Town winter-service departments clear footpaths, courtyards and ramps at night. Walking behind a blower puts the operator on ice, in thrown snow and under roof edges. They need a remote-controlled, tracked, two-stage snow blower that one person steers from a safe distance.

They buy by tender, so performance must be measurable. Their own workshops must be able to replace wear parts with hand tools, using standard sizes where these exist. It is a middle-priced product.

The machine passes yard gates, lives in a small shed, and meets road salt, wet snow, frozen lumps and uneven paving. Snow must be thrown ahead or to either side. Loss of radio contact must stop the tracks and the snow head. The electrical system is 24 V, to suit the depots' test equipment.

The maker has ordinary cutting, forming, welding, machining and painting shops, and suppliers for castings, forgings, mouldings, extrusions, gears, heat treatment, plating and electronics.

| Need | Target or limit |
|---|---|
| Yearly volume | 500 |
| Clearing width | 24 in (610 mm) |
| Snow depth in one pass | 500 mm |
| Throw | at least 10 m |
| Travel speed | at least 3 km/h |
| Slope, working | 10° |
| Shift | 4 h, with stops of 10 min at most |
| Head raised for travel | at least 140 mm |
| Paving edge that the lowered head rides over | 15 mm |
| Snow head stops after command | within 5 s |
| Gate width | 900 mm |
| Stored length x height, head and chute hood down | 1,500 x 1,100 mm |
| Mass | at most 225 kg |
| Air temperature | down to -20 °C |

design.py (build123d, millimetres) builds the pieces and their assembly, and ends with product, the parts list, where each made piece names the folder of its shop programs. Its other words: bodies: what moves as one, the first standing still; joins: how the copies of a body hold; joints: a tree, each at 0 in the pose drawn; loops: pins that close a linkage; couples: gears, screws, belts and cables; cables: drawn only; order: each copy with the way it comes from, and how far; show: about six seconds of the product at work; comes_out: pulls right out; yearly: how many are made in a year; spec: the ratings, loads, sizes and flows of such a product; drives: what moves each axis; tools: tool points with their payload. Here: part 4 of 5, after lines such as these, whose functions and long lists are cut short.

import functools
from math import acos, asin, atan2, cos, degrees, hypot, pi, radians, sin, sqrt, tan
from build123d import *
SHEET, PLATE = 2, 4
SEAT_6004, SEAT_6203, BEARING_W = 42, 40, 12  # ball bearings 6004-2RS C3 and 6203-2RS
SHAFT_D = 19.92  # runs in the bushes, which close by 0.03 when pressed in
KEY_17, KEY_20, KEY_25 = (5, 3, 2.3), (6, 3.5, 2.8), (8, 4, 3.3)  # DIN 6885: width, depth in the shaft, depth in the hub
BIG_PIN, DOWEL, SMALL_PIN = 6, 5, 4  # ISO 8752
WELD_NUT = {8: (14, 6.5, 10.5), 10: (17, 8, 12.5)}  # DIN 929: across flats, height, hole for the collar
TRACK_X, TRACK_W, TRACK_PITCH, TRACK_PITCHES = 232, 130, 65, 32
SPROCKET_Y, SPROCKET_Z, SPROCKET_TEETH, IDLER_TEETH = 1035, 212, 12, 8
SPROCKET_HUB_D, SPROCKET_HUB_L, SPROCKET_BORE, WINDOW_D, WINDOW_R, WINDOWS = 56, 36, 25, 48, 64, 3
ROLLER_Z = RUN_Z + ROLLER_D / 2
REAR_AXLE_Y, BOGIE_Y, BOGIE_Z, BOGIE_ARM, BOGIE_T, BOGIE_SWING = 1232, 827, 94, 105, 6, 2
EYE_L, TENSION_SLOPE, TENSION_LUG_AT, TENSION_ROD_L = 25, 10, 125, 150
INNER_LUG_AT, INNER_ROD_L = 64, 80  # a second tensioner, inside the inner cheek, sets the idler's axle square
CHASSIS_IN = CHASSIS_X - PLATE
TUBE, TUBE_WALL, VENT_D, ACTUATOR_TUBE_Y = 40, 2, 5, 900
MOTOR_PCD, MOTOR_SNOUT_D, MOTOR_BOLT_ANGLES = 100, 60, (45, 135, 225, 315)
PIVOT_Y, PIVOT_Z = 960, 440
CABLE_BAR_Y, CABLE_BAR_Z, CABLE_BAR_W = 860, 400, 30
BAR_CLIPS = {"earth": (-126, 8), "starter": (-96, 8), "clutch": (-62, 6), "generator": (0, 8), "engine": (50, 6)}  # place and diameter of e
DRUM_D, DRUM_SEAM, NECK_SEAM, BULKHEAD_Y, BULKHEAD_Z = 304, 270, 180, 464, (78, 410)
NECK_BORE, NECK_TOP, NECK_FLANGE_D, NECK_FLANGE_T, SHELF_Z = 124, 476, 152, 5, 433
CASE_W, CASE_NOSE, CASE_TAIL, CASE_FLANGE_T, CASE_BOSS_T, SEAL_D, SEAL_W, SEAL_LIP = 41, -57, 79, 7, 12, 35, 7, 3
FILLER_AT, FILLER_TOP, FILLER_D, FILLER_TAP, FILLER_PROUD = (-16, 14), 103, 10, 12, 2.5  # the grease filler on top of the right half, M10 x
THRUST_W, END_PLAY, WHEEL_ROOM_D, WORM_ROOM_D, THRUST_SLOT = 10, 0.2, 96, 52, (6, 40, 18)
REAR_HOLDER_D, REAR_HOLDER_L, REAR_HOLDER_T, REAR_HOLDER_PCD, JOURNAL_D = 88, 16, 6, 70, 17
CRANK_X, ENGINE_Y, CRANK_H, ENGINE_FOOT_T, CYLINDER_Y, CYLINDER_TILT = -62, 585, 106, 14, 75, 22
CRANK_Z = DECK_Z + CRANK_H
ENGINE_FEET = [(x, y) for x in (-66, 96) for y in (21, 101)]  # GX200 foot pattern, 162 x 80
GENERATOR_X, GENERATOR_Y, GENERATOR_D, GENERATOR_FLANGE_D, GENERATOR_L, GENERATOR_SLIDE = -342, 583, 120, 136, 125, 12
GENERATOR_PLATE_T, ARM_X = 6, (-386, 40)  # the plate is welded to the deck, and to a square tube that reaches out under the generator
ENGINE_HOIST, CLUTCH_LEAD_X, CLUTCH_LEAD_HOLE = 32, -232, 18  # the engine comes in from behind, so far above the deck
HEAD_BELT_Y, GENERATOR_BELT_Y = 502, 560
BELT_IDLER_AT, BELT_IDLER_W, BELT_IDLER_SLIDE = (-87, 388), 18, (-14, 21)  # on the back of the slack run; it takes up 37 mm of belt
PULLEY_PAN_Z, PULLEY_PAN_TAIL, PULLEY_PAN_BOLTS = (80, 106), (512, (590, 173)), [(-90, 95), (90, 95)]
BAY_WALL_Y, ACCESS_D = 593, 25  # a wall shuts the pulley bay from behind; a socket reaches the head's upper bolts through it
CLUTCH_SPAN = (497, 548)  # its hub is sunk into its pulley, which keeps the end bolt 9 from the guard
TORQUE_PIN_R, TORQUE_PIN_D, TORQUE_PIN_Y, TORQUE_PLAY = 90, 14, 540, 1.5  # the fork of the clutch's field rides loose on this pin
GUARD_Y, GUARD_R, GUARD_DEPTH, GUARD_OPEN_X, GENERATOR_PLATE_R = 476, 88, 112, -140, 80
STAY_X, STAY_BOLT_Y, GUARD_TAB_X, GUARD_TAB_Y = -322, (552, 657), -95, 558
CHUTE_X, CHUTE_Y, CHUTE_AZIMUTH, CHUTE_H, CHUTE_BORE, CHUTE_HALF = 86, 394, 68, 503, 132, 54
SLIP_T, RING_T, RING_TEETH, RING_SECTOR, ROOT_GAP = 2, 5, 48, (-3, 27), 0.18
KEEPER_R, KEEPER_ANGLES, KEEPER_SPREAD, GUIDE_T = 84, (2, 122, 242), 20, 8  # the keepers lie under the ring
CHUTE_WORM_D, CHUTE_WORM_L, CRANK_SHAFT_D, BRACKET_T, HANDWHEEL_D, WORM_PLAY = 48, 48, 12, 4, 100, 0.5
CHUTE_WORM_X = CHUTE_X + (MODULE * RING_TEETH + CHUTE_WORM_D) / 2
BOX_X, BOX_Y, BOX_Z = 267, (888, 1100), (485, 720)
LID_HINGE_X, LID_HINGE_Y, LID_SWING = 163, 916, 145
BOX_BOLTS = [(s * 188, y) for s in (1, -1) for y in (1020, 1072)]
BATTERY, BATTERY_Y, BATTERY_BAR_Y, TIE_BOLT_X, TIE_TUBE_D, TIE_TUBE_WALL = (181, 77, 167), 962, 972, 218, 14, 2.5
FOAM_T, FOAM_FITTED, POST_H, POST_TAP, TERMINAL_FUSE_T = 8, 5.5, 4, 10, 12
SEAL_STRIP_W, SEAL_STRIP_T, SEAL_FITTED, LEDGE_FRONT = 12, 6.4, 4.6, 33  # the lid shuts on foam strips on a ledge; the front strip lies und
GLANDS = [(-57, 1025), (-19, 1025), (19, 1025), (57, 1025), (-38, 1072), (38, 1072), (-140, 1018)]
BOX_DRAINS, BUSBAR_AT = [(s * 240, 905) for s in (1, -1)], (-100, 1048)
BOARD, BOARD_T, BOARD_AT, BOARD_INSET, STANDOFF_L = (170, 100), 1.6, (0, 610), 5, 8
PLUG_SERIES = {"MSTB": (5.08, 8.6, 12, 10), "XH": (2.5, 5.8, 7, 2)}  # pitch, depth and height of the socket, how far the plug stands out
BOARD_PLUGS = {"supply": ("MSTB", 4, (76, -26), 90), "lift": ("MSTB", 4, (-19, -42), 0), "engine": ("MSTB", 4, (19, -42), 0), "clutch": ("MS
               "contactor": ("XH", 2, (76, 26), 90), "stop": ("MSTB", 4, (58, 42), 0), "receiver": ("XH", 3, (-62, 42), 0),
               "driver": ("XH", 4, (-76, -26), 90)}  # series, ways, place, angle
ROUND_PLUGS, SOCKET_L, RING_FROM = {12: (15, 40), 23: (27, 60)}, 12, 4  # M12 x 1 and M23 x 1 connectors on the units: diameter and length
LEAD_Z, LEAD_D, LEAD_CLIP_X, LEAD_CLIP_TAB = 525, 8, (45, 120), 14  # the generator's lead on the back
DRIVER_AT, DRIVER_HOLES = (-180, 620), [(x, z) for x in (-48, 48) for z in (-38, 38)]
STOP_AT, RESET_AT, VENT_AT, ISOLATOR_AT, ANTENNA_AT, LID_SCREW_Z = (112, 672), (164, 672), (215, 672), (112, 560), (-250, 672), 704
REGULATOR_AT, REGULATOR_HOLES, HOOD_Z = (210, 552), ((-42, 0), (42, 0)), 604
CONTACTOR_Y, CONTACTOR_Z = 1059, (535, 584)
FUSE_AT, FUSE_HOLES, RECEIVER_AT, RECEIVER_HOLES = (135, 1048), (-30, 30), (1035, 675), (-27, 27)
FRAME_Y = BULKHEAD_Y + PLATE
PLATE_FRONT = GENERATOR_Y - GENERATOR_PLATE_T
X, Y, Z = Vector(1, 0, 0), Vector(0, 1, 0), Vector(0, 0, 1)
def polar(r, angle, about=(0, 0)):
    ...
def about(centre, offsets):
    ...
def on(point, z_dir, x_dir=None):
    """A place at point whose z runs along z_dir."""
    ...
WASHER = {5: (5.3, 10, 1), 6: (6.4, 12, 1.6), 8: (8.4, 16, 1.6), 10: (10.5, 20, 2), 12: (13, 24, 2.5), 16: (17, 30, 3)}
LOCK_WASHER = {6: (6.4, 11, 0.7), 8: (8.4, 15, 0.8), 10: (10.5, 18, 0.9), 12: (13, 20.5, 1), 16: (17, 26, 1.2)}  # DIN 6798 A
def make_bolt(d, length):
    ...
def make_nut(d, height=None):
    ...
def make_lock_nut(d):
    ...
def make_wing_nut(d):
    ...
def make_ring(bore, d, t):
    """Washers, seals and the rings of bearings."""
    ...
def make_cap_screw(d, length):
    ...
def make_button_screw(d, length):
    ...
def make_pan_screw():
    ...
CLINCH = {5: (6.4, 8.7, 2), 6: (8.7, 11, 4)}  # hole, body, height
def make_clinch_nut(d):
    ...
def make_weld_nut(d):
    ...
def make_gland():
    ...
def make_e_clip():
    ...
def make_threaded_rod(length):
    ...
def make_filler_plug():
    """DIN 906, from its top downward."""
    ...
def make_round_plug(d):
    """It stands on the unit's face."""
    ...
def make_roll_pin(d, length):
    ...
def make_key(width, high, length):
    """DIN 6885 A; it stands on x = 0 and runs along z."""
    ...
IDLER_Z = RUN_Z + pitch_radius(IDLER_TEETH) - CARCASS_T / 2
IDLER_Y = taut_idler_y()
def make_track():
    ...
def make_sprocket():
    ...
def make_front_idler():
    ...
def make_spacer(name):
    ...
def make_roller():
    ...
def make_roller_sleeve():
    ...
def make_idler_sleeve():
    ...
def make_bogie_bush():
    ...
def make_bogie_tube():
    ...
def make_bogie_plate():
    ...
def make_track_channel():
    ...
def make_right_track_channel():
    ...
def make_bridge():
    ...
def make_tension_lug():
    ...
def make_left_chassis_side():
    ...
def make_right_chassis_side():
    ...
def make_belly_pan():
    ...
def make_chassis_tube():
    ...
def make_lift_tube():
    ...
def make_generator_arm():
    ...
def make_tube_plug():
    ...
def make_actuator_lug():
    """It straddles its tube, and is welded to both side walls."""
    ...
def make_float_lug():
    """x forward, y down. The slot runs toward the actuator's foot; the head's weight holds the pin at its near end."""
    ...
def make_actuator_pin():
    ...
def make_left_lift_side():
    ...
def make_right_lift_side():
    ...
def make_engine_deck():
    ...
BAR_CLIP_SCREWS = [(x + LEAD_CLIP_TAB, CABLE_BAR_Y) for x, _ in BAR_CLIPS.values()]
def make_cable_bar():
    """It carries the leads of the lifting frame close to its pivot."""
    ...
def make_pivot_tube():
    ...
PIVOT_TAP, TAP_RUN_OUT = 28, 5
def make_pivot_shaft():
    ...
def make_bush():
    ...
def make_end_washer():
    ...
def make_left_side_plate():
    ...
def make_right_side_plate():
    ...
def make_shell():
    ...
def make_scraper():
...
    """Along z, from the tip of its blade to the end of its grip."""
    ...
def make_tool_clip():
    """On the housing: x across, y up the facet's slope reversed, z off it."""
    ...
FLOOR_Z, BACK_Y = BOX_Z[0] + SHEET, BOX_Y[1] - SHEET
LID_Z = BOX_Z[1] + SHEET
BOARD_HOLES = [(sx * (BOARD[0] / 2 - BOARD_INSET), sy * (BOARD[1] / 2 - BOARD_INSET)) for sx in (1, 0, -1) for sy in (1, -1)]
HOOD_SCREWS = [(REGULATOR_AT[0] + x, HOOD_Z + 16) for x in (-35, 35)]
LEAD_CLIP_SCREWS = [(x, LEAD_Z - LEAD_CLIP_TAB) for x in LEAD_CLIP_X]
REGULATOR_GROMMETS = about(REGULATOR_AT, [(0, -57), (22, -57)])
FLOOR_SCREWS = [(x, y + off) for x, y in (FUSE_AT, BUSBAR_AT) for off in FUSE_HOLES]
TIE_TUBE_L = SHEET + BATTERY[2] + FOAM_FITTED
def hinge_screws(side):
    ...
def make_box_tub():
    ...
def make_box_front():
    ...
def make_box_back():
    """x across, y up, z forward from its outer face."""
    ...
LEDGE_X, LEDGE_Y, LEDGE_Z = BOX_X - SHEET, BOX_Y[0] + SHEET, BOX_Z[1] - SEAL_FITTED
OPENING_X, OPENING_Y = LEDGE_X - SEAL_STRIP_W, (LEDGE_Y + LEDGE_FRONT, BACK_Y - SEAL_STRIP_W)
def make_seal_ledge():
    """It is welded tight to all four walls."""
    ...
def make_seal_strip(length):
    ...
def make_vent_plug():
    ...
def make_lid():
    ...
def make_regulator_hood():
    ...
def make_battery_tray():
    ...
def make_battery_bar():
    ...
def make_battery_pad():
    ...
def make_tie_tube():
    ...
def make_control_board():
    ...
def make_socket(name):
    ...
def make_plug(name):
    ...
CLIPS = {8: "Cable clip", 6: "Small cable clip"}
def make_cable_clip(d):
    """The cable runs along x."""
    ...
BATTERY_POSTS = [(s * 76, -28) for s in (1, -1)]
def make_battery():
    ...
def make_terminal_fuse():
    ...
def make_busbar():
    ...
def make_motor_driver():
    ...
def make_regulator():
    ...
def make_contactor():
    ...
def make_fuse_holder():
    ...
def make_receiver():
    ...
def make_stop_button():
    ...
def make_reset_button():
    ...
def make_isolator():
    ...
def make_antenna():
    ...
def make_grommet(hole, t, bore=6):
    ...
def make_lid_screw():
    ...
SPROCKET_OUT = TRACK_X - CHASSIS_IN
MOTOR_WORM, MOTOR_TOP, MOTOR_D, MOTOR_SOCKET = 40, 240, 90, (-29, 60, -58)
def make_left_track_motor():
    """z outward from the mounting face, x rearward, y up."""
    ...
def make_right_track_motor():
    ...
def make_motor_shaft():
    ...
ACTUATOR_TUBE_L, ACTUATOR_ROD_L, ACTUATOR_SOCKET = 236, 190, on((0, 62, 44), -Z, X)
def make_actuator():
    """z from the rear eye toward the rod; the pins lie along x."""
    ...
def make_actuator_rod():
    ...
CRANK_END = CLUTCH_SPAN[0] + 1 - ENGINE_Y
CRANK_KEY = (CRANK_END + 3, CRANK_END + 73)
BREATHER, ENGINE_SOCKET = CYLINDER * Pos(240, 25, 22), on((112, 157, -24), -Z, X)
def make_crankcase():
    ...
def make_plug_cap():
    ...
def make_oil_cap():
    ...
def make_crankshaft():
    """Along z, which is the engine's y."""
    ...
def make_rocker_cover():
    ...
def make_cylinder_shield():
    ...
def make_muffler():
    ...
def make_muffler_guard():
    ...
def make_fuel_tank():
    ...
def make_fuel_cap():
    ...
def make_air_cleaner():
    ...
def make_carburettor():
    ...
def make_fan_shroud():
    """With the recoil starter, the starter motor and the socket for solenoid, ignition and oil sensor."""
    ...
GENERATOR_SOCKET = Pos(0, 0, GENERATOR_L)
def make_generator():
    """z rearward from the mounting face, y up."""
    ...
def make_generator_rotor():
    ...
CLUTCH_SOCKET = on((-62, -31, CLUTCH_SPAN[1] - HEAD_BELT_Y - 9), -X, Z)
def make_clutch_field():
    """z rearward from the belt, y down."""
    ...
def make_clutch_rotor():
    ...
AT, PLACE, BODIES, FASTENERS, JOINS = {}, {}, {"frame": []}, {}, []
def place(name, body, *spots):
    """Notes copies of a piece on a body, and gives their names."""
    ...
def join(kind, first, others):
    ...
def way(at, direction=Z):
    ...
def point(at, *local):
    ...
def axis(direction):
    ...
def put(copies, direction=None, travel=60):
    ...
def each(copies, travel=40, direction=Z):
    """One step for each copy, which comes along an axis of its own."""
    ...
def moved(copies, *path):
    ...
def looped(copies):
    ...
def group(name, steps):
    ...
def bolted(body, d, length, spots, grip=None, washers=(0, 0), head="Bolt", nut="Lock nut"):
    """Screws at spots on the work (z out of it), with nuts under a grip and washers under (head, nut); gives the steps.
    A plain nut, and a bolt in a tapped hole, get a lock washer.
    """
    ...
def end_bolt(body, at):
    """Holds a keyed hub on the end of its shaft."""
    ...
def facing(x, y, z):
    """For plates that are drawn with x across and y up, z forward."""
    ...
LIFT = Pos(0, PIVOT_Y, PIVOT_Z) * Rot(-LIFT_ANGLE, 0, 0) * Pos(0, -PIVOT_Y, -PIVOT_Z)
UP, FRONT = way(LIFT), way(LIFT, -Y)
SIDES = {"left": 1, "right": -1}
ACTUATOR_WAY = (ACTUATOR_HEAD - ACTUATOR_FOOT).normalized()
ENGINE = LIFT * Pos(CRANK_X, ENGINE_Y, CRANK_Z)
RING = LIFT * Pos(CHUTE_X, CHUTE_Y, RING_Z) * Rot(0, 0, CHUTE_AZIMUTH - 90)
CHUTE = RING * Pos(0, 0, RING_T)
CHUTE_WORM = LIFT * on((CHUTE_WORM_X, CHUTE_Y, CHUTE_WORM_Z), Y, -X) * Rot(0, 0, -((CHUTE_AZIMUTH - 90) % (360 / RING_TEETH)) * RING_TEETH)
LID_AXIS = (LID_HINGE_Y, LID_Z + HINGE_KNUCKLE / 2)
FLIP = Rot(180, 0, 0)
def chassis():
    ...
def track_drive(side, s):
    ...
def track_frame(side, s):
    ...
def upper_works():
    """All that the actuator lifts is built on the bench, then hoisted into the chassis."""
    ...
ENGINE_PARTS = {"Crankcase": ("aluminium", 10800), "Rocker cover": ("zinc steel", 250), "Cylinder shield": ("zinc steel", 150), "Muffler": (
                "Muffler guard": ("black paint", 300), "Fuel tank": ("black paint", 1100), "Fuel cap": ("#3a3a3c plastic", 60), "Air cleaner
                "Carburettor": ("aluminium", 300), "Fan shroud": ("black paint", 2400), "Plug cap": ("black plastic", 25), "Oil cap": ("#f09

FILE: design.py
def power_unit():
    crank = lambda y: LIFT * on((CRANK_X, y, CRANK_Z), Y, X)
    engine = [copy for name in ENGINE_PARTS for copy in place(name, "lift", ENGINE)] + place("Crankshaft", "crank", crank(ENGINE_Y))
    face, dynamo = LIFT * facing(CRANK_X, PLATE_FRONT, CRANK_Z), LIFT * on((GENERATOR_X, GENERATOR_Y, CRANK_Z), Y, -X)
    generator = place("Generator", "lift", dynamo) + place("Generator rotor", "generator", dynamo * Pos(0, 0, GENERATOR_BELT_Y - GENERATOR_Y))
    clutch = place("Clutch field", "lift", crank(HEAD_BELT_Y)) + place("Clutch rotor", "crank", crank(HEAD_BELT_Y))
    stay_z, pin = CRANK_Z + GUARD_R - SHEET, face * Pos(-TORQUE_PIN_R, 0, 0)
    steps = put(place("Torque spacer", "lift", pin), FRONT, 60) + bolted("lift", 8, 55, [pin * Pos(0, 0, PLATE_FRONT - TORQUE_PIN_Y)], GENERATOR_Y - TORQUE_PIN_Y)
    steps += moved(engine, UP * ENGINE_HOIST, FRONT * -100, UP * 350)
    steps += bolted("lift", 8, 30, [ENGINE * Pos(x, y, -CRANK_H - PLATE) * FLIP for x, y in ENGINE_FEET], ENGINE_FOOT_T + PLATE)
    stay, nut = place("Guard stay", "lift", LIFT * Pos(STAY_X, 0, stay_z - PLATE)), place("Weld nut M8", "lift", LIFT * Pos(*GUARD_BOLTS[0], stay_z - PLATE) * FLIP)
    join("weld", stay, nut)
    steps += put(generator, -FRONT, 60) + bolted("lift", 8, 20, [face * Pos(GENERATOR_OFF + x, y, 0) for x, y in GENERATOR_BOLTS])
    steps += each(place("Key 6x6x70", "crank", crank(ENGINE_Y + sum(CRANK_KEY) / 2) * Pos(10 - KEY_20[1], 0, 0)), 20, X)
    steps += put(place("Crank pulley", "crank", crank(GENERATOR_BELT_Y)), FRONT, 110)
    steps += looped(place("Generator belt", "lift", LIFT * facing(0, GENERATOR_BELT_Y, 0)))
    steps += put(clutch, FRONT, 80) + end_bolt("crank", crank(CLUTCH_SPAN[0]) * FLIP)
    steps += group("guard stay", put(stay) + put(nut, -UP)) + put(["@guard stay"], UP) + bolted("lift", 8, 20, [LIFT * Pos(STAY_X, STAY_BOLT_Y[1], stay_z)], washers=(1, 0))
    return steps


def head_belt():
    pan = place("Pulley pan", "lift", LIFT)
    nuts = place("Clinch nut M6", "lift", *[LIFT * on((x, FRAME_Y + SHEET, z), Y) for x, z in PULLEY_PAN_BOLTS])
    caps = place("Blind grommet", "lift", *[LIFT * facing(x, BAY_WALL_Y, z) for x, z in ACCESS_HOLES])
    join("press", pan, nuts)
    join("snap", ["Bay wall-1"], caps)
    return (put(caps, -FRONT, 15) + looped(place("Head belt", "lift", LIFT * facing(0, HEAD_BELT_Y, 0)))
            + group("pulley pan", put(pan) + put(nuts, -FRONT, 12)) + put(["@pulley pan"], -UP, 150)
            + bolted("lift", 6, 14, [LIFT * facing(x, BULKHEAD_Y, z) for x, z in PULLEY_PAN_BOLTS]))


def belt_guard():
    face = place("Guard face", "lift", LIFT * facing(CRANK_X, GUARD_Y + SHEET, CRANK_Z))
    band = place("Guard rim", "lift", LIFT * facing(CRANK_X, GUARD_Y + SHEET + GUARD_DEPTH, CRANK_Z))
    join("weld", face, band)
    return (group("belt guard", put(band) + put(face, FRONT, 20)) + put(["@belt guard"], -X, 480)
            + bolted("lift", 8, 16, [LIFT * Pos(x, y, CRANK_Z + GUARD_R) for x, y in GUARD_BOLTS], washers=(1, 0)))


def lower_plugs():
    """The box comes with its leads. It hangs over its seat while those of track motors and actuator are plugged in."""
    x, y, z = MOTOR_SOCKET
    motors = place("Plug M23", "frame", *[on((s * (CHASSIS_IN + z), SPROCKET_Y + x, SPROCKET_Z + y), Z, Y) for s in SIDES.values()])
    return each(motors, 300) + moved(place("Plug M12", "actuator", PLACE["Actuator-1"] * ACTUATOR_SOCKET), ACTUATOR_WAY * -15, Y * 75, Z * 400)


def upper_plugs():
    """The leads of the lifting frame are plugged in, and clipped to its cable bar."""
    grommet = place("Slit grommet", "lift", LIFT * facing(CLUTCH_LEAD_X, GENERATOR_Y, CRANK_Z))
    join("snap", ["Generator plate-1"], grommet)
    steps = moved(place("Plug M12", "lift", PLACE["Clutch field-1"] * CLUTCH_SOCKET), X * -15, FRONT * 80, UP * 300) + put(grommet, -FRONT, 20)
    steps += moved(place("Plug M12", "lift", ENGINE * ENGINE_SOCKET), UP * -12, X * 300) + each(place("Plug M23", "lift", PLACE["Generator-1"] * GENERATOR_SOCKET), 20)
    for x, d in BAR_CLIPS.values():
        steps += put(place(CLIPS[d], "lift", LIFT * on((x, CABLE_BAR_Y, CABLE_BAR_Z), Z, Y)), UP, 340)
    return steps + bolted("lift", 5, 8, [LIFT * Pos(x, y, CABLE_BAR_Z + SHEET) for x, y in BAR_CLIP_SCREWS], head="Cap screw")


def chute():
    ring = place("Chute ring", "chute", RING)
    halves = place("Left chute half", "chute", CHUTE) + place("Right chute half", "chute", CHUTE)
    hood = place("Deflector", "deflector", CHUTE * DEFLECTOR)
    leaves = (place("Deflector hinge fixed", "chute", CHUTE * on(DEFLECTOR_HINGE, (cos(radians(CHUTE_LEAN)), 0, -sin(radians(CHUTE_LEAN))), Y))
              + place("Deflector hinge moving", "deflector", CHUTE * DEFLECTOR * on((0, 0, 0), -Z, Y)))
    join("weld", ring, halves)
    join("weld", halves, halves[1:] + leaves[:1])
    join("weld", hood, leaves[1:])
    across, clamp = way(CHUTE, Y), lambda y: CHUTE * on((CLAMP_AT[0], y, CLAMP_AT[1]), Y, X)
    built = put(halves[:1]) + put(halves[1:], -across) + put(ring, -UP) + put(leaves, way(CHUTE, X), 160) + put(hood, UP, 150)
    built += put(place("Friction washer", "chute", clamp(CHUTE_HALF + SHEET)), -UP, 70)
    screw, *nut = bolted("chute", 8, 20, [clamp(CHUTE_HALF) * FLIP], DEFLECTOR_IN + SHEET - CHUTE_HALF, (0, 1), nut="Wing nut")
    built += moved(screw["put"], across * -30, way(CHUTE, Vector(200, 0, -100))) + nut
    steps = put(place("Slip ring", "lift", LIFT * Pos(CHUTE_X, CHUTE_Y, NECK_TOP)), UP) + group("chute", built) + put(["@chute"], UP, 200)
    under = [RING * Rot(0, 0, a) * Pos(0, 0, -GUIDE_T) for a in KEEPER_ANGLES]
    keepers = place("Keeper", "chute", *[at * Pos(0, 0, -PLATE) for at in under])
    steps += each(place("Chute guide", "chute", *under) + keepers[::2], 20, X) + moved(keepers[1:2], way(under[1], X) * 12, X * 200)
    steps += bolted("chute", 6, 25, [at * Pos(x, y, -PLATE) * FLIP for at in under for x, y in KEEPER_BOLTS], PLATE + GUIDE_T + RING_T)

    foot = LIFT * Pos(CHUTE_WORM_X, CHUTE_Y, SHELF_Z)
    at = lambda z: CHUTE_WORM * Pos(0, 0, z)
    shaft = place("Worm shaft", "handwheel", CHUTE_WORM)
    pins = place("Roll pin 4x36", "handwheel", at(0) * Rot(0, 90, 0)) + place("Roll pin 4x24", "handwheel", at(HANDWHEEL_PIN_AT) * Rot(0, 90, 0))
    join("press", shaft, pins)
    bracket, nuts = place("Worm bracket", "lift", foot), place("Clinch nut M6", "lift", *[foot * Pos(x, y, BRACKET_T) for x, y in BRACKET_BOLTS])
    join("press", bracket, nuts)
    built = put(bracket) + put(nuts, UP) + put(place("Chute worm", "handwheel", CHUTE_WORM), X, 80) + put(shaft, FRONT, 110) + each(pins[:1], 50, -Z)
    built += each(place("Handwheel collar", "handwheel", at(BRACKET_HALF + WORM_PLAY)), 50) + each(place("Handwheel", "handwheel", at(HANDWHEEL_AT)), 30) + each(pins[1:], 30, -Z)
    return (steps + group("chute drive", built) + put(["@chute drive"], X, 120)
            + bolted("lift", 6, 14, [foot * Pos(x, y, -PLATE) * FLIP for x, y in BRACKET_BOLTS]))


BATTERY_X, BATTERY_TOP = BATTERY[0] / 2 + 4.5, FLOOR_Z + SHEET + BATTERY[2]
POSTS = [Vector(s * BATTERY_X + x, BATTERY_Y + y, BATTERY_TOP + POST_H) for s in (1, -1) for x, y in BATTERY_POSTS]  # 24 V, 12 V, 12 V, 0 V


def under_ledge(copy, travel=20):
    """A nut on the back wall comes down through the box's opening, clear of the ledge."""
    return moved([copy], Y * -travel, X * (-20 if PLACE[copy].position.X > 0 else 20), Z * 250)


def through_back(d, length, spots, grip, head="Button screw"):
    steps = bolted("frame", d, length, spots, grip, head=head)
    return steps[:len(spots)] + [step for nut in steps[len(spots):] for step in under_ledge(nut["put"][0])]


def box():
    tub, front, back = place("Box tub", "frame", Location()), place("Box front", "frame", Location()), place("Box back", "frame", facing(0, BOX_Y[1], 0))
    trays = place("Battery tray", "frame", *[Pos(s * BATTERY_X, BATTERY_Y, FLOOR_Z) for s in (1, -1)])
    ledge = place("Seal ledge", "frame", Pos(0, 0, LEDGE_Z))
    join("weld", tub, front + back + trays)
    join("weld", ledge, tub + front + back)
    inside = lambda x, z: facing(x, BACK_Y, z)
    outside = lambda x, z: on((x, BOX_Y[1], z), Y, -X)
    posts = place("Standoff", "frame", *[facing(x, BOX_Y[1], z) for x, z in about(BOARD_AT, BOARD_HOLES)])
    clinch = place("Clinch nut M6", "frame", inside(0, LID_SCREW_Z))
    hinge_nuts = place("Clinch nut M5", "frame", *[Pos(x, y, BOX_Z[1]) * FLIP for x, y in hinge_screws(-1)])
    join("press", back, posts + clinch)
    join("press", front, hinge_nuts)
    built = put(tub) + put(trays, Z, 260) + put(ledge, Z, 20) + group("box front", put(front) + put(hinge_nuts, -Z, 20)) + put(["@box front"], -Y)
    built += group("box back", put(back) + put(posts, Y, 20) + put(clinch, -Y, 20)) + put(["@box back"], Y)
    built += each(place("Gland", "frame", *[on((x, y, BOX_Z[0]), -Z, X) for x, y in GLANDS]), 20)
    built += each(place("Gland nut", "frame", *[Pos(x, y, FLOOR_Z) for x, y in GLANDS]), 20)
    built += put(place("Fuse holder", "frame", Pos(*FUSE_AT, FLOOR_Z)) + place("Busbar", "frame", Pos(*BUSBAR_AT, FLOOR_Z)), Z, 260)
    built += bolted("frame", 5, 12, [on((x, y, BOX_Z[0]), -Z) for x, y in FLOOR_SCREWS], head="Button screw")
    steps = group("box", built) + put(["@box"], Z, 300) + bolted("frame", 8, 20, [Pos(x, y, FLOOR_Z) for x, y in BOX_BOLTS], SHEET + PLATE)

    board = inside(*BOARD_AT) * Pos(0, 0, STANDOFF_L - SHEET)
    steps += put(place("Regulator", "frame", outside(*REGULATOR_AT)), Y)
    steps += through_back(6, 20, [outside(x, z) * Pos(0, 0, 8) for x, z in about(REGULATOR_AT, REGULATOR_HOLES)], 8 + SHEET, "Bolt")
    steps += put(place("Regulator hood", "frame", Pos(REGULATOR_AT[0], BOX_Y[1], HOOD_Z)), Y)
    steps += through_back(5, 12, [outside(x, z) * Pos(0, 0, SHEET) for x, z in HOOD_SCREWS], 2 * SHEET)
    steps += put(place("Cable clip", "frame", *[outside(x, LEAD_Z) for x in LEAD_CLIP_X]), Y)
    steps += through_back(5, 12, [outside(x, z) * Pos(0, 0, SHEET) for x, z in LEAD_CLIP_SCREWS], 2 * SHEET)
    ends = [(name.capitalize(), board * Pos(*at, BOARD_T) * Rot(0, 0, angle)) for name, (_, _, at, angle) in BOARD_PLUGS.items()]
    card, sockets = place("Control board", "frame", board), [place(f"{name} socket", "frame", at)[0] for name, at in ends]
    join("solder", card, sockets)
    steps += group("board", put(card) + put(sockets, -Y, 20)) + moved(["@board"], Y * -40, Z * 200)
    for copy in place("Board screw", "frame", *[board * Pos(x, y, BOARD_T) for x, y in BOARD_HOLES]) + [place(f"{name} plug", "frame", at)[0] for name, at in ends]:
        steps += moved([copy], Y * -40, Z * 200)
    steps += moved(place("Motor driver", "frame", inside(*DRIVER_AT)), Y * -20, Z * 200) + bolted("frame", 5, 12, [outside(x, z) for x, z in about(DRIVER_AT, DRIVER_HOLES)], head="Button screw")
    steps += put(place("Contactor", "frame", on((BOX_X - SHEET, CONTACTOR_Y, sum(CONTACTOR_Z) / 2), -X, Y)), -X, 50)
    steps += bolted("frame", 6, 12, [on((BOX_X, CONTACTOR_Y, z), X) for z in CONTACTOR_Z], head="Button screw")
    steps += moved(place("Receiver", "frame", on((SHEET - BOX_X, *RECEIVER_AT), X, Y)), X * 20, Z * 80)
    steps += bolted("frame", 4, 10, [on((-BOX_X, RECEIVER_AT[0] + y, RECEIVER_AT[1]), -X) for y in RECEIVER_HOLES], head="Button screw")
    for name, at, nut, travel in (("Stop button", STOP_AT, "Switch nut", 55), ("Reset button", RESET_AT, "Switch nut", 55), ("Isolator", ISOLATOR_AT, "Switch nut", 55),
                                  ("Vent plug", VENT_AT, "Gland nut", 20), ("Antenna", ANTENNA_AT, "Antenna nut", 20)):
        steps += put(place(name, "frame", outside(*at)), Y) + under_ledge(place(nut, "frame", inside(*at))[0], travel)
    grommet = place("Grommet", "frame", *[inside(*at) * FLIP for at in REGULATOR_GROMMETS])
    join("snap", back, grommet)
    steps += put(grommet, Y, 20)
    steps += put(place("Battery", "frame", *[Pos(s * BATTERY_X, BATTERY_Y, FLOOR_Z + SHEET) for s in (1, -1)]), Z, 260)
    bar = Pos(0, BATTERY_BAR_Y, FLOOR_Z + TIE_TUBE_L)
    steps += put(place("Tie tube", "frame", *[Pos(s * TIE_BOLT_X, BATTERY_BAR_Y, FLOOR_Z) for s in (1, -1)]), Z, 260)
    clamp, foam = place("Battery bar", "frame", bar), place("Battery pad", "frame", bar)
    join("glue", clamp, foam)
    steps += group("battery bar", put(clamp) + put(foam, -Z, 20)) + put(["@battery bar"], Z, 100)
    steps += bolted("frame", 8, 190, [bar * Pos(s * TIE_BOLT_X, 0, SHEET) for s in (1, -1)], TIE_TUBE_L + 2 * SHEET)
    steps += put(place("Terminal fuse", "frame", Pos(POSTS[0])), Z, 100) + bolted("frame", 5, 20, [Pos(POSTS[0] + Z * TERMINAL_FUSE_T)])
    steps += bolted("frame", 5, 8, [Pos(post) for post in POSTS[1:]])
    long = place("Long lid seal", "frame", Pos(0, OPENING_Y[0] - SEAL_STRIP_W / 2, LEDGE_Z), Pos(0, OPENING_Y[1] + SEAL_STRIP_W / 2, LEDGE_Z))
    short = place("Short lid seal", "frame", *[Pos(s * (OPENING_X + SEAL_STRIP_W / 2), sum(OPENING_Y) / 2, LEDGE_Z) * Rot(0, 0, 90) for s in (1, -1)])
    join("glue", ledge, long + short)
    steps += moved(long[:1], Y * 15, Z * 30) + each(long[1:] + short, 30)

    hinges = [Pos(s * LID_HINGE_X, *LID_AXIS) for s in (1, -1)]
    fixed, moving = place("Lid hinge fixed", "frame", *hinges), place("Lid hinge moving", "lid", *hinges)
    screws = lambda body, side, grip: bolted(body, 5, 12 if grip else 8, [Pos(x, y, LID_Z + SHEET) for x, y in hinge_screws(side)], grip, head="Cap screw")
    lid = put(place("Lid", "lid", Location())) + put([fixed[0], moving[0]], Z) + put([fixed[1], moving[1]], Z) + screws("lid", 1, 2 * SHEET)
    return (steps + group("lid", lid) + put(["@lid"], Z, 80) + screws("frame", -1, None)
            + put(place("Lid screw", "lid screw", outside(0, LID_SCREW_Z) * Pos(0, 0, SHEET)), Y, 20))


ORDER = chassis()
for _side, _s in SIDES.items():
    ORDER += track_drive(_side, _s)
for _side, _s in SIDES.items():
    ORDER += track_frame(_side, _s)
ORDER += upper_works() + lower_plugs() + box() + upper_plugs() + belt_guard()


def copies(name, shape):
    return [at * shape for at in AT[name]]


if __name__ == "__main__":
    assembly = Compound(children=[
        *copies("Belly pan", make_belly_pan()),  # Belly pan
        *copies("Left chassis side", make_left_chassis_side()),  # Left chassis side
        *copies("Right chassis side", make_right_chassis_side()),  # Right chassis side
        *copies("Chassis tube", make_chassis_tube()),  # Chassis tube
        *copies("Actuator lug", make_actuator_lug()),  # Actuator lug
        *copies("Left track motor", make_left_track_motor()),  # Left track motor
        *copies("Left motor shaft", make_motor_shaft()),  # Left motor shaft
        *copies("Key 8x7x32", make_key(8, 7, 32)),  # Key 8x7x32
        *copies("Sprocket", make_sprocket()),  # Sprocket
        *copies("End washer", make_end_washer()),  # End washer
        *copies("Right track motor", make_right_track_motor()),  # Right track motor
        *copies("Right motor shaft", make_motor_shaft()),  # Right motor shaft
        *copies("Left track channel", make_track_channel()),  # Left track channel
        *copies("Bridge", make_bridge()),  # Bridge
        *copies("Bogie tube", make_bogie_tube()),  # Bogie tube
        *copies("Tension lug", make_tension_lug()),  # Tension lug
        *copies("Bogie plate", make_bogie_plate()),  # Bogie plate
        *copies("Bogie bush", make_bogie_bush()),  # Bogie bush
        *copies("Bogie spacer", make_spacer("Bogie spacer")),  # Bogie spacer
        *copies("Roller", make_roller()),  # Roller
        *copies("Roller sleeve", make_roller_sleeve()),  # Roller sleeve
        *copies("Bearing 6004 inner", make_ring(20, 27, BEARING_W)),  # Bearing 6004 inner
        *copies("Bearing 6004 outer", make_ring(27.1, SEAT_6004, BEARING_W)),  # Bearing 6004 outer
        *copies("Rear spacer", make_spacer("Rear spacer")),  # Rear spacer
        *copies("Front idler", make_front_idler()),  # Front idler
        *copies("Idler sleeve", make_idler_sleeve()),  # Idler sleeve
        *copies("Idler spacer", make_spacer("Idler spacer")),  # Idler spacer
        *copies("Tension eye", make_spacer("Tension eye")),  # Tension eye
        *copies("Tension rod", make_threaded_rod(TENSION_ROD_L)),  # Tension rod
        *copies("Inner tension eye", make_spacer("Inner tension eye")),  # Inner tension eye
        *copies("Inner tension rod", make_threaded_rod(INNER_ROD_L)),  # Inner tension rod
        *copies("Track", make_track()),  # Track
        *copies("Right track channel", make_right_track_channel()),  # Right track channel
        *copies("Engine deck", make_engine_deck()),  # Engine deck
        *copies("Left lift side", make_left_lift_side()),  # Left lift side

        *copies("Right lift side", make_right_lift_side()),  # Right lift side
        *copies("Lift tube", make_lift_tube()),  # Lift tube
        *copies("Float lug", make_float_lug()),  # Float lug
        *copies("Generator arm", make_generator_arm()),  # Generator arm
        *copies("Tube plug", make_tube_plug()),  # Tube plug
        *copies("Cable bar", make_cable_bar()),  # Cable bar
        *copies("Bay wall", make_bay_wall()),  # Bay wall
        *copies("Blind grommet", make_grommet(ACCESS_D, SHEET, bore=0)),  # Blind grommet
        *copies("Pivot tube", make_pivot_tube()),  # Pivot tube
        *copies("Bush", make_bush()),  # Bush
        *copies("Pivot shaft", make_pivot_shaft()),  # Pivot shaft
        *copies("Crankcase", make_crankcase()),  # Crankcase
        *copies("Rocker cover", make_rocker_cover()),  # Rocker cover
        *copies("Cylinder shield", make_cylinder_shield()),  # Cylinder shield
        *copies("Muffler", make_muffler()),  # Muffler
        *copies("Muffler guard", make_muffler_guard()),  # Muffler guard
        *copies("Fuel tank", make_fuel_tank()),  # Fuel tank
        *copies("Fuel cap", make_fuel_cap()),  # Fuel cap
        *copies("Air cleaner", make_air_cleaner()),  # Air cleaner
        *copies("Carburettor", make_carburettor()),  # Carburettor
        *copies("Fan shroud", make_fan_shroud()),  # Fan shroud
        *copies("Plug cap", make_plug_cap()),  # Plug cap
        *copies("Oil cap", make_oil_cap()),  # Oil cap
        *copies("Crankshaft", make_crankshaft()),  # Crankshaft
        *copies("Generator", make_generator()),  # Generator
        *copies("Generator rotor", make_generator_rotor()),  # Generator rotor
        *copies("Clutch field", make_clutch_field()),  # Clutch field
        *copies("Clutch rotor", make_clutch_rotor()),  # Clutch rotor
        *copies("Generator plate", make_generator_plate()),  # Generator plate
        *copies("Guard end", make_guard_end()),  # Guard end
        *copies("Guard stay", make_guard_stay()),  # Guard stay
        *copies("Weld nut M8", make_weld_nut(8)),  # Weld nut M8
        *copies("Key 6x6x70", make_key(6, 6, 70)),  # Key 6x6x70
        *copies("Crank pulley", make_crank_pulley()),  # Crank pulley
        *copies("Generator belt", make_generator_belt()),  # Generator belt
        *copies("Torque spacer", make_spacer("Torque spacer")),  # Torque spacer
        *copies("Rear holder", make_rear_holder()),  # Rear holder
        *copies("Bearing 6203 inner", make_ring(JOURNAL_D, 24.4, BEARING_W)),  # Bearing 6203 inner
        *copies("Bearing 6203 outer", make_ring(24.5, SEAT_6203, BEARING_W)),  # Bearing 6203 outer
        *copies("Shell", make_shell()),  # Shell
        *copies("Left side plate", make_left_side_plate()),  # Left side plate
        *copies("Right side plate", make_right_side_plate()),  # Right side plate
        *copies("Drum", make_drum()),  # Drum
        *copies("Bulkhead", make_bulkhead()),  # Bulkhead
        *copies("Neck", make_neck()),  # Neck
        *copies("Neck flange", make_neck_flange()),  # Neck flange
        *copies("Worm shelf", make_worm_shelf()),  # Worm shelf
        *copies("Weld nut M10", make_weld_nut(10)),  # Weld nut M10
        *copies("Belt idler spacer", make_spacer("Belt idler spacer")),  # Belt idler spacer
        *copies("Belt idler hub", make_ring(10, 21.9, BELT_IDLER_W)),  # Belt idler hub
        *copies("Belt idler", make_belt_idler()),  # Belt idler
        *copies("Scraper", make_scraper()),  # Scraper
        *copies("Skid shoe", make_skid_shoe()),  # Skid shoe
        *copies("Impeller shaft", make_impeller_shaft()),  # Impeller shaft
        *copies("Thrust bearing shaft washer", make_ring(20, 35, THRUST_W / 2)),  # Thrust bearing shaft washer
        *copies("Thrust bearing housing washer", make_ring(21, 35, THRUST_W / 2)),  # Thrust bearing housing washer
        *copies("Roll pin 6x28", make_roll_pin(6, 28)),  # Roll pin 6x28
        *copies("Shaft seal", make_ring(SHAFT_D, SEAL_D, SEAL_W)),  # Shaft seal
        *copies("Worm", make_worm()),  # Worm
        *copies("Auger shaft", make_auger_shaft()),  # Auger shaft
        *copies("Left gearcase", make_left_gearcase()),  # Left gearcase
        *copies("Right gearcase", make_right_gearcase()),  # Right gearcase
        *copies("Roll pin 5x14", make_roll_pin(DOWEL, 2 * CASE_FLANGE_T)),  # Roll pin 5x14
        *copies("Filler plug", make_filler_plug()),  # Filler plug
        *copies("Key 6x6x32", make_key(6, 6, 32)),  # Key 6x6x32
        *copies("Worm wheel", make_worm_wheel()),  # Worm wheel
        *copies("Impeller hub", make_impeller_hub()),  # Impeller hub
        *copies("Impeller disc", make_impeller_disc()),  # Impeller disc
        *copies("Impeller blade", make_impeller_blade()),  # Impeller blade
        *copies("Roll pin 6x32", make_roll_pin(6, 32)),  # Roll pin 6x32
        *copies("Auger tube", make_auger_tube()),  # Auger tube
        *copies("Left flight", make_left_flight()),  # Left flight
        *copies("Flight gusset", make_flight_gusset()),  # Flight gusset
        *copies("Right flight", make_right_flight()),  # Right flight
        *copies("Auger holder", make_auger_holder()),  # Auger holder
        *copies("Pulley spacer", make_spacer("Pulley spacer")),  # Pulley spacer
        *copies("Key 5x5x32", make_key(5, 5, 32)),  # Key 5x5x32
        *copies("Impeller pulley", make_impeller_pulley()),  # Impeller pulley
        *copies("Tool clip", make_tool_clip()),  # Tool clip
        *copies("Clean-out tool", make_clean_out_tool()),  # Clean-out tool
        *copies("Chute ring", make_chute_ring()),  # Chute ring
        *copies("Left chute half", make_left_chute_half()),  # Left chute half
        *copies("Right chute half", make_right_chute_half()),  # Right chute half
        *copies("Deflector", make_deflector()),  # Deflector
        *copies("Deflector hinge fixed", make_hinge_leaf(False, False)),  # Deflector hinge fixed
        *copies("Deflector hinge moving", make_hinge_leaf(True, False)),  # Deflector hinge moving
        *copies("Friction washer", make_ring(*WASHER[8])),  # Friction washer
        *copies("Slip ring", make_slip_ring()),  # Slip ring
        *copies("Chute guide", make_chute_guide()),  # Chute guide
        *copies("Keeper", make_keeper()),  # Keeper
        *copies("Worm shaft", make_worm_shaft()),  # Worm shaft
        *copies("Roll pin 4x36", make_roll_pin(4, 36)),  # Roll pin 4x36
        *copies("Roll pin 4x24", make_roll_pin(4, 24)),  # Roll pin 4x24
        *copies("Worm bracket", make_worm_bracket()),  # Worm bracket
        *copies("Clinch nut M6", make_clinch_nut(6)),  # Clinch nut M6
        *copies("Chute worm", make_chute_worm()),  # Chute worm
        *copies("Handwheel collar", make_spacer("Handwheel collar")),  # Handwheel collar
        *copies("Handwheel", make_handwheel()),  # Handwheel
        *copies("Guard face", make_guard_face()),  # Guard face
        *copies("Guard rim", make_guard_rim()),  # Guard rim
        *copies("Pulley pan", make_pulley_pan()),  # Pulley pan
        *copies("Head belt", make_head_belt()),  # Head belt
        *copies("Actuator", make_actuator()),  # Actuator
        *copies("Actuator rod", make_actuator_rod()),  # Actuator rod
        *copies("Actuator pin", make_actuator_pin()),  # Actuator pin
        *copies("E-clip", make_e_clip()),  # E-clip
        *copies("Box tub", make_box_tub()),  # Box tub
        *copies("Box front", make_box_front()),  # Box front
        *copies("Box back", make_box_back()),  # Box back
        *copies("Seal ledge", make_seal_ledge()),  # Seal ledge
        *copies("Battery tray", make_battery_tray()),  # Battery tray
        *copies("Standoff", make_ring(3, 4.2, STANDOFF_L)),  # Standoff
        *copies("Clinch nut M5", make_clinch_nut(5)),  # Clinch nut M5
        *copies("Gland", make_gland()),  # Gland
        *copies("Gland nut", make_nut(16, 8)),  # Gland nut
        *copies("Fuse holder", make_fuse_holder()),  # Fuse holder
        *copies("Busbar", make_busbar()),  # Busbar
        *copies("Regulator", make_regulator()),  # Regulator
        *copies("Regulator hood", make_regulator_hood()),  # Regulator hood
        *copies("Cable clip", make_cable_clip(8)),  # Cable clip
        *copies("Small cable clip", make_cable_clip(6)),  # Small cable clip
        *copies("Plug M12", make_round_plug(12)),  # Plug M12
        *copies("Plug M23", make_round_plug(23)),  # Plug M23
        *copies("Slit grommet", make_grommet(CLUTCH_LEAD_HOLE, GENERATOR_PLATE_T)),  # Slit grommet
        *copies("Control board", make_control_board()),  # Control board
        *copies("Supply socket", make_socket("supply")),  # Supply socket
        *copies("Lift socket", make_socket("lift")),  # Lift socket
        *copies("Engine socket", make_socket("engine")),  # Engine socket
        *copies("Clutch socket", make_socket("clutch")),  # Clutch socket
        *copies("Contactor socket", make_socket("contactor")),  # Contactor socket
        *copies("Stop socket", make_socket("stop")),  # Stop socket
        *copies("Receiver socket", make_socket("receiver")),  # Receiver socket
        *copies("Driver socket", make_socket("driver")),  # Driver socket
        *copies("Board screw", make_pan_screw()),  # Board screw
        *copies("Supply plug", make_plug("supply")),  # Supply plug
        *copies("Lift plug", make_plug("lift")),  # Lift plug
        *copies("Engine plug", make_plug("engine")),  # Engine plug
        *copies("Clutch plug", make_plug("clutch")),  # Clutch plug
        *copies("Contactor plug", make_plug("contactor")),  # Contactor plug
        *copies("Stop plug", make_plug("stop")),  # Stop plug
        *copies("Receiver plug", make_plug("receiver")),  # Receiver plug
        *copies("Driver plug", make_plug("driver")),  # Driver plug
        *copies("Motor driver", make_motor_driver()),  # Motor driver
        *copies("Contactor", make_contactor()),  # Contactor
        *copies("Receiver", make_receiver()),  # Receiver
        *copies("Stop button", make_stop_button()),  # Stop button
        *copies("Reset button", make_reset_button()),  # Reset button
        *copies("Vent plug", make_vent_plug()),  # Vent plug
        *copies("Switch nut", make_ring(22, 29, 6)),  # Switch nut
        *copies("Isolator", make_isolator()),  # Isolator
        *copies("Antenna", make_antenna()),  # Antenna
        *copies("Antenna nut", make_nut(6)),  # Antenna nut
        *copies("Grommet", make_grommet(12, SHEET)),  # Grommet
        *copies("Battery", make_battery()),  # Battery
        *copies("Tie tube", make_tie_tube()),  # Tie tube
        *copies("Battery bar", make_battery_bar()),  # Battery bar
        *copies("Battery pad", make_battery_pad()),  # Battery pad
        *copies("Terminal fuse", make_terminal_fuse()),  # Terminal fuse
        *copies("Long lid seal", make_seal_strip(2 * LEDGE_X)),  # Long lid seal
        *copies("Short lid seal", make_seal_strip(OPENING_Y[1] - OPENING_Y[0])),  # Short lid seal
        *copies("Lid hinge fixed", make_hinge_leaf(False, True)),  # Lid hinge fixed
        *copies("Lid hinge moving", make_hinge_leaf(True, True)),  # Lid hinge moving
        *copies("Lid", make_lid()),  # Lid
        *copies("Lid screw", make_lid_screw()),  # Lid screw
        *copies("Bolt M10x20", make_bolt(10, 20)),  # Bolt M10x20
        *copies("Bolt M10x25", make_bolt(10, 25)),  # Bolt M10x25
        *copies("Bolt M10x65", make_bolt(10, 65)),  # Bolt M10x65
        *copies("Bolt M12x25", make_bolt(12, 25)),  # Bolt M12x25
        *copies("Bolt M16x170", make_bolt(16, 170)),  # Bolt M16x170
        *copies("Bolt M16x180", make_bolt(16, 180)),  # Bolt M16x180
        *copies("Bolt M16x190", make_bolt(16, 190)),  # Bolt M16x190
        *copies("Bolt M5x20", make_bolt(5, 20)),  # Bolt M5x20
        *copies("Bolt M5x8", make_bolt(5, 8)),  # Bolt M5x8
        *copies("Bolt M6x14", make_bolt(6, 14)),  # Bolt M6x14
        *copies("Bolt M6x20", make_bolt(6, 20)),  # Bolt M6x20
        *copies("Bolt M6x25", make_bolt(6, 25)),  # Bolt M6x25
        *copies("Bolt M6x35", make_bolt(6, 35)),  # Bolt M6x35
        *copies("Bolt M8x16", make_bolt(8, 16)),  # Bolt M8x16
        *copies("Bolt M8x190", make_bolt(8, 190)),  # Bolt M8x190
        *copies("Bolt M8x20", make_bolt(8, 20)),  # Bolt M8x20
        *copies("Bolt M8x30", make_bolt(8, 30)),  # Bolt M8x30
        *copies("Bolt M8x55", make_bolt(8, 55)),  # Bolt M8x55
        *copies("Button screw M4x10", make_button_screw(4, 10)),  # Button screw M4x10
        *copies("Button screw M5x12", make_button_screw(5, 12)),  # Button screw M5x12
        *copies("Button screw M6x12", make_button_screw(6, 12)),  # Button screw M6x12
        *copies("Button screw M6x16", make_button_screw(6, 16)),  # Button screw M6x16
        *copies("Button screw M8x20", make_button_screw(8, 20)),  # Button screw M8x20
        *copies("Cap screw M5x12", make_cap_screw(5, 12)),  # Cap screw M5x12
        *copies("Cap screw M5x8", make_cap_screw(5, 8)),  # Cap screw M5x8
        *copies("Lock nut M10", make_lock_nut(10)),  # Lock nut M10
        *copies("Lock nut M16", make_lock_nut(16)),  # Lock nut M16
        *copies("Lock nut M5", make_lock_nut(5)),  # Lock nut M5
        *copies("Lock nut M6", make_lock_nut(6)),  # Lock nut M6
        *copies("Lock nut M8", make_lock_nut(8)),  # Lock nut M8
        *copies("Lock washer M10", make_ring(*LOCK_WASHER[10])),  # Lock washer M10
        *copies("Lock washer M12", make_ring(*LOCK_WASHER[12])),  # Lock washer M12
        *copies("Lock washer M16", make_ring(*LOCK_WASHER[16])),  # Lock washer M16
        *copies("Lock washer M6", make_ring(*LOCK_WASHER[6])),  # Lock washer M6
        *copies("Lock washer M8", make_ring(*LOCK_WASHER[8])),  # Lock washer M8
        *copies("Nut M10", make_nut(10)),  # Nut M10
        *copies("Nut M16", make_nut(16)),  # Nut M16
        *copies("Shear bolt M6x40", make_bolt(6, 40)),  # Shear bolt M6x40
        *copies("Washer M10", make_ring(*WASHER[10])),  # Washer M10
        *copies("Washer M16", make_ring(*WASHER[16])),  # Washer M16
        *copies("Washer M8", make_ring(*WASHER[8])),  # Washer M8
        *copies("Wing nut M8", make_wing_nut(8)),  # Wing nut M8
    ])

BLACK, ORANGE, ZINC = "#17181a paint", "#f0921e paint", "zinc steel"
STEEL, SHEET_STEEL, CUTTING_STEEL, ALUMINIUM, CAST_ALUMINIUM = "mild steel S235", "steel DC01", "free-cutting steel 11SMnPb30", "aluminium 6061-T6", "aluminium A356"
MADE = [
    (STEEL, BLACK, ["Belly pan", "Chassis tube", "Actuator lug", "Bridge", "Bogie tube", "Tension eye", "Engine deck", "Lift tube", "Pivot tube", "Auger tube", "Flight gusset",
                    "Impeller hub", "Impeller disc", "Impeller blade", "Guard stay", "Guard face", "Guard rim", "Pulley pan", "Chute ring", "Deflector",
                    "Keeper", "Box tub", "Box front", "Box back", "Lid", "Regulator hood", "Battery bar", "Battery tray",
                    "Inner tension eye", "Float lug", "Generator arm", "Cable bar", "Bay wall", "Seal ledge"]),
    ("structural steel S355", BLACK, ["Left chassis side", "Right chassis side", "Left track channel", "Right track channel", "Tension lug", "Left lift side", "Right lift side",
                                      "Scraper", "Skid shoe", "Left flight", "Right flight", "Generator plate", "Guard end", "Worm bracket"]),
    (SHEET_STEEL, BLACK, ["Left chute half", "Right chute half"]),
    (STEEL, ORANGE, ["Shell", "Left side plate", "Right side plate", "Drum", "Bulkhead", "Neck", "Neck flange", "Worm shelf"]),
    (STEEL, ZINC, ["Bogie plate", "End washer", "Tie tube"]),
    (CUTTING_STEEL, ZINC, ["Roller sleeve", "Idler sleeve", "Bogie bush", "Bogie spacer", "Rear spacer", "Idler spacer", "Pulley spacer", "Belt idler spacer", "Torque spacer",
                           "Handwheel collar", "Actuator pin", "Worm shaft"]),
    (CUTTING_STEEL, "#2a2a2c phosphated steel", ["Chute worm"]),
    ("steel C45", ZINC, ["Pivot shaft", "Auger shaft"]),
    ("alloy steel 42CrMo4", ZINC, ["Impeller shaft"]),  # bar that comes quenched and tempered
    ("case-hardening steel 16MnCr5", "steel", ["Worm"]),
    ("phosphor bronze", "bronze", ["Bush", "Worm wheel"]),
    (ALUMINIUM, "aluminium", ["Roller", "Rear holder", "Crank pulley"]),
    (ALUMINIUM, BLACK, ["Auger holder"]),
    (CAST_ALUMINIUM, "aluminium", ["Sprocket", "Front idler", "Impeller pulley", "Left gearcase", "Right gearcase"]),  # A356-T6, aged at the foundry
    ("acetal (POM)", "black plastic", ["Slip ring", "Chute guide"]),
    ("FR4", "green plastic", ["Control board"]),
]


def bought(name, finish, grams=None, material=None, **more):
    return {"bought": name, "finish": finish, **({"grams": grams} if grams else {}), **({"material": material} if material else {}), **more}


def tapped(d, starts, along):
    pitch = {4: 0.7, 5: 0.8, 6: 1, 8: 1.25, 10: 1.5, 12: 1.75, 22: 1.5}[d]
    return [{"male": False, "d": d, "pitch": pitch, "from": list(at), "to": list(Vector(at) + Vector(along))} for at in starts]


def stud(d, pitch, length):
    return [{"male": True, "d": d, "pitch": pitch, "from": [0, 0, 0], "to": [0, 0, -length]}]


def ring_thread(d, at=Location(), male=True):
    """Of a round socket, or of the ring on its plug."""
    return [{"male": male, "d": d, "pitch": 1, "from": point(at, 0, 0, 0 if male else RING_FROM), "to": point(at, 0, 0, SOCKET_L)}]


ENGINE_NAME = "four-stroke petrol motor 212 cc OHV 4.4 kW at 3600 rpm, electric start 24 V, oil sensor, long keyed shaft 20 x 87"
MOTOR_NAME = "DC gear motor 24 V 600 W 3000 rpm, worm 40:1, spring-applied brake, {} hand"
GENERATOR_NAME, CLUTCH_NAME = "permanent-magnet generator 28 V 800 W with pulley", "electromagnetic clutch and brake 24 V 50 W 40 Nm with pulley"
ACTUATOR_NAME, IDLER_NAME = "linear actuator 24 V 100 W 4000 N 10 mm/s, stroke 60, self-locking, limit switches", "flat idler pulley 60 x 18, bore 10, with sealed ball bearing"
PIECES = {name: {"folder": name.lower().replace(" ", "_"), "material": material, "finish": finish} for material, finish, names in MADE for name in names}
PIECES["Pivot shaft"]["threads"] = tapped(12, [(0, 0, CHASSIS_IN)], (0, 0, -PIVOT_TAP)) + tapped(12, [(0, 0, -CHASSIS_IN)], (0, 0, PIVOT_TAP))
PIECES |= FASTENERS | {name: bought(ENGINE_NAME, finish, grams) for name, (finish, grams) in ENGINE_PARTS.items()} | {
    "Crankshaft": bought(ENGINE_NAME, "steel", 700, threads=tapped(8, [(0, 0, CRANK_END)], (0, 0, END_TAP))),
    "Generator": bought(GENERATOR_NAME, BLACK, 4300, threads=ring_thread(23, GENERATOR_SOCKET) + tapped(8, [(x, y, 0) for x, y in GENERATOR_BOLTS], (0, 0, 15))
                        + tapped(8, [(GENERATOR_X - STAY_X, GUARD_R - SHEET - PLATE, STAY_BOLT_Y[1] - GENERATOR_Y)], (0, -20, 0))),
    "Generator rotor": bought(GENERATOR_NAME, ZINC, 700),
    "Clutch field": bought(CLUTCH_NAME, ZINC, 900, threads=ring_thread(12, CLUTCH_SOCKET)), "Clutch rotor": bought(CLUTCH_NAME, ZINC, 1700),
    "Actuator": bought(ACTUATOR_NAME, "aluminium", 2400, threads=ring_thread(12, ACTUATOR_SOCKET)), "Actuator rod": bought(ACTUATOR_NAME, "stainless steel", 500),
    "Belt idler hub": bought(IDLER_NAME, "steel", 40), "Belt idler": bought(IDLER_NAME, ZINC, 170),
    **{f"{side.capitalize()} track motor": bought(MOTOR_NAME.format(side), BLACK, 7500, threads=ring_thread(23, on((*MOTOR_SOCKET[:2], s * MOTOR_SOCKET[2]), Y))
                                                  + tapped(8, [(*polar(MOTOR_PCD / 2, a), 0) for a in MOTOR_BOLT_ANGLES], (0, 0, -15 * s)))
       for side, s in SIDES.items()},
    **{f"{side.capitalize()} motor shaft": bought(MOTOR_NAME.format(side), "steel", 1000, threads=tapped(8, [(0, 0, SPROCKET_OUT + SPROCKET_HUB_L / 2 - 1)], (0, 0, -END_TAP))) for side in SIDES},
    "Track": bought("rubber track 130 x 65 x 32, a corded toothed belt with drive bars", "#2e2f32 rubber", 6000, "rubber NR"),
    "Head belt": bought("cogged V-belt AX43", "black rubber", 100, "rubber CR"), "Generator belt": bought("cogged V-belt AX30", "black rubber", 85, "rubber CR"),
    **{f"Bearing {size} {ring}": bought(f"BEARING {size}", "steel") for size in (6004, 6203) for ring in ("inner", "outer")},
    **{f"Thrust bearing {ring} washer": bought("thrust ball bearing 51104", "steel", 20) for ring in ("shaft", "housing")},
    "Shaft seal": bought("radial shaft seal 20 x 35 x 7", "black rubber", 8, "rubber NBR"),
    **{f"Key {size}": bought(f"parallel key DIN 6885 A {size}", "steel", material="steel C45") for size in ("5x5x32", "6x6x32", "6x6x70", "8x7x32")},
    **{f"Roll pin {size}": bought(f"spring pin ISO 8752 {size}", "blackened steel", material="spring steel") for size in ("4x24", "4x36", "5x14", "6x28", "6x32")},
    "E-clip": bought("DIN6799 9", "blackened steel"), "Tension rod": bought(f"ROD M10x{TENSION_ROD_L}", "steel"), "Friction washer": bought("NYLON M8", "black plastic"),
    "Inner tension rod": bought(f"ROD M10x{INNER_ROD_L}", "steel"), "Filler plug": bought("taper plug DIN 906 M10 x 1", ZINC, 3, threads=stud(FILLER_D, 1, 8)),
    "Tube plug": bought(f"ribbed insert for square tube {TUBE} x {TUBE}", "black plastic", 8, "LDPE"),
    "Handwheel": bought("three-spoke handwheel DIN 950, 100 mm, bore 12", "aluminium", 130, "aluminium A356"),
    **{f"Deflector hinge {leaf}": bought("weld-on butt hinge 62 x 46", BLACK, 30, STEEL) for leaf in ("fixed", "moving")},
    **{f"Lid hinge {leaf}": bought("butt hinge 62 x 46", "stainless steel", 30, "stainless steel 304") for leaf in ("fixed", "moving")},
    "Clean-out tool": bought("snow blower clean-out tool 540 mm", "#2c2d30 plastic", 190, "PP"),
    "Tool clip": bought("clip for a 20 mm handle", "#2c2d30 plastic", 35, "PP"),
    "Battery": bought("AGM starter battery 51913, 12 V 20 Ah, for charging at constant voltage", "black plastic", 6200,
                      threads=tapped(5, [(x, y, BATTERY[2] + POST_H) for x, y in BATTERY_POSTS], (0, 0, -POST_TAP))),
    "Battery pad": bought("self-adhesive foam strip 30 x 8", "black foam", material="foam"),
    **{f"{size} lid seal": bought(f"self-adhesive strip of soft closed-cell EPDM foam {SEAL_STRIP_W} x {SEAL_STRIP_T}", "black foam", material="foam") for size in ("Long", "Short")},
    "Vent plug": bought("membrane vent M16 x 1.5, IP67", "black plastic", 5, "PA6", threads=stud(16, 1.5, 12)),
    "Terminal fuse": bought("battery terminal fuse 125 A 32 V with its holder", "black plastic", 40),
    "Busbar": bought("minus busbar 150 A with four studs", "black plastic", 70, threads=tapped(5, [(0, y, 0) for y in FUSE_HOLES], (0, 0, 10))),
    "Motor driver": bought("two-channel DC motor driver 24 V 2 x 50 A with brake outputs", "aluminium", 450, threads=tapped(5, [(x, y, 0) for x, y in DRIVER_HOLES], (0, 0, 10))),
    "Regulator": bought("rectifier and charge regulator 28.4 V 30 A", "aluminium", 400),
    "Contactor": bought("DC contactor 150 A, coil 24 V", "black plastic", 280, threads=tapped(6, [(0, s * (CONTACTOR_Z[1] - CONTACTOR_Z[0]) / 2, 0) for s in (1, -1)], (0, 0, 10))),
    "Fuse holder": bought("three-way fuse holder with fuses 40 A, 40 A and 15 A, 32 V", "black plastic", 110, threads=tapped(5, [(0, y, 0) for y in FUSE_HOLES], (0, 0, 10))),
    "Receiver": bought("radio receiver 2.4 GHz 8 channels 5 V", "black plastic", 25, threads=tapped(4, [(x, 0, 0) for x in RECEIVER_HOLES], (0, 0, 8))),
    "Stop button": bought("emergency stop switch 22 mm, 2 NC 24 V 10 A", "#c0281e plastic", 60, threads=stud(22, 1.5, 12)),
    "Reset button": bought("flush push-button switch 22 mm, 1 NO 24 V 3 A, IP67", "#2a56a8 plastic", 40, threads=stud(22, 1.5, 12)),
    "Isolator": bought("battery isolator switch 24 V 150 A", "#c0281e plastic", 120, threads=stud(22, 1.5, 12)),
    "Switch nut": bought("panel nut M22 x 1.5", "black plastic", 4, threads=tapped(22, [(0, 0, 0)], (0, 0, 6))),
    "Antenna": bought("bulkhead antenna 2.4 GHz", "black plastic", 15, threads=stud(6, 1, 12)), "Antenna nut": bought("ISO4032 M6", ZINC),
    "Gland": bought("GLAND M16", "black plastic"), "Gland nut": bought("ISO4035 M16x1.5", ZINC), "Grommet": bought("grommet 6 x 12", "black rubber", 1, "rubber EPDM"),
    "Standoff": bought(f"STANDOFF M3x{STANDOFF_L}", ZINC), "Board screw": bought("ISO7045 M3x6", ZINC), **{f"Clinch nut M{d}": bought(f"CLINCH M{d}", ZINC) for d in CLINCH},
    **{f"{name.capitalize()} {half}": bought(f"keyed plug and socket {series}, {ways} ways, coded for the {name}", "green plastic" if series == "MSTB" else "white plastic", material="PA6")
       for half in ("socket", "plug") for name, (series, ways, *_) in BOARD_PLUGS.items()},
    "Plug M12": bought("keyed round plug M12, 4 ways of 12 A, IP67", "black plastic", 20, threads=ring_thread(12, male=False)),
    "Plug M23": bought("keyed round plug M23, 6 ways of 30 A, IP67", ZINC, 110, threads=ring_thread(23, male=False)),
    "Slit grommet": bought(f"slit grommet 6 x {CLUTCH_LEAD_HOLE}", "black rubber", 3, "rubber EPDM"),
    "Blind grommet": bought(f"blind grommet {ACCESS_D}", "black rubber", 4, "rubber EPDM"),
    **{name: bought(f"P-clip {d} mm", "black plastic", 2, "PA6") for d, name in CLIPS.items()},
    **{f"Weld nut M{d}": bought(f"hexagon weld nut DIN 929 M{d}", paint, material=STEEL, threads=tapped(d, [(0, 0, 0)], (0, 0, WELD_NUT[d][1])))
       for d, paint in ((8, BLACK), (10, ORANGE))},
    "Lid screw": bought("knurled thumb screw DIN 464 M6 x 12", "stainless steel", 25, "stainless steel 304", threads=stud(6, 1, 12)),
}
PIECES["Fan shroud"]["threads"] = ring_thread(12, ENGINE_SOCKET)


def hinge(name, on_body, at, direction, moves=None, **more):
    return {"name": name, "type": "hinge", "on": on_body, "moves": moves or name, "at": point(at), "axis": axis(direction), **more}


def track_joints(side, s):
    at = lambda y, z: Pos(s * TRACK_X, y, z)
    return [hinge(f"{side} sprocket", "frame", at(SPROCKET_Y, SPROCKET_Z), X), hinge(f"{side} front idler", "frame", at(IDLER_Y, IDLER_Z), X),
            hinge(f"{side} rear idler", "frame", at(REAR_AXLE_Y, ROLLER_Z), X),
            hinge(f"{side} bogie", "frame", at(BOGIE_Y, BOGIE_Z), X, range=[-BOGIE_SWING, BOGIE_SWING], holds_by="load"),
            hinge(f"{side} first roller", f"{side} bogie", at(BOGIE_Y - BOGIE_ARM, ROLLER_Z), X),
            hinge(f"{side} second roller", f"{side} bogie", at(BOGIE_Y + BOGIE_ARM, ROLLER_Z), X)]


def track_couples(side, n):
    followers = {"front idler": f"Front idler-{n}", "first roller": f"Roller-{3 * n - 2}", "second roller": f"Roller-{3 * n - 1}", "rear idler": f"Roller-{3 * n}"}
    return [{"follows": f"{side} {name}", "drive": f"{side} sprocket", "between": [copy, f"Sprocket-{n}"], "belt": f"Track-{n}"} for name, copy in followers.items()]


def lead(d, finish, *corners):
    """A cable along corners, bent at 3.5 diameters. A corner is a point on the frame, or (body, point)."""
    bodies, spots = zip(*[(c[0], c[1]) if isinstance(c, tuple) and len(c) == 2 else ("frame", Vector(c)) for c in corners])
    ways = [(b - a).normalized() for a, b in zip(spots, spots[1:])]
    through = [(bodies[0], spots[0], ways[0])]
    for body, spot, before, after in zip(bodies[1:], spots[1:], ways, ways[1:]):
        reach = 3.5 * d * tan(radians(before.get_angle(after)) / 2)
        through += [(body, spot - before * reach, before), (body, spot + after * reach, after)]
    through.append((bodies[-1], spots[-1], ways[-1]))
    return {"d": d, "finish": finish, "through": [[body, point(Pos(spot)), axis(direction)] for body, spot, direction in through]}


def lifted(*corners):
    return [("lift", (LIFT * Pos(corner)).position) for corner in corners]


def plug(name, out):
    """From a plug on the control board to a point so far in front of the board."""
    series, _, at, _ = BOARD_PLUGS[name]
    (x, z), y = about(BOARD_AT, [at])[0], BOX_Y[1] - STANDOFF_L - BOARD_T
    return [(x, y - sum(PLUG_SERIES[series][2:]), z), (x, y - out, z)]


def through_gland(k, above, below):
    return [(*GLANDS[k], above), (*GLANDS[k], below)]


def from_regulator(k, y):
    x, z = REGULATOR_GROMMETS[k]
    return [(x, BOX_Y[1] + 23, REGULATOR_AT[1] - 35), (x, BOX_Y[1] + 23, z), (x, y, z)]


def from_plug(body, size, number, out):
    """From the end of a round plug to a point so far behind it."""
    return [(body, (PLACE[f"Plug M{size}-{number}"] * Pos(0, 0, ROUND_PLUGS[size][1] + z)).position) for z in (0, out)]


def over_bar(name, y, end_x, end_z=380):
    """From y on the lifting frame through a lead's clip to a point behind and under the pivot."""
    x, d = BAR_CLIPS[name]
    z = CABLE_BAR_Z + SHEET + d / 2
    return [*lifted((x, y, z), (x, CABLE_BAR_Y + 30, z)), (end_x, PIVOT_Y + 15, end_z)]
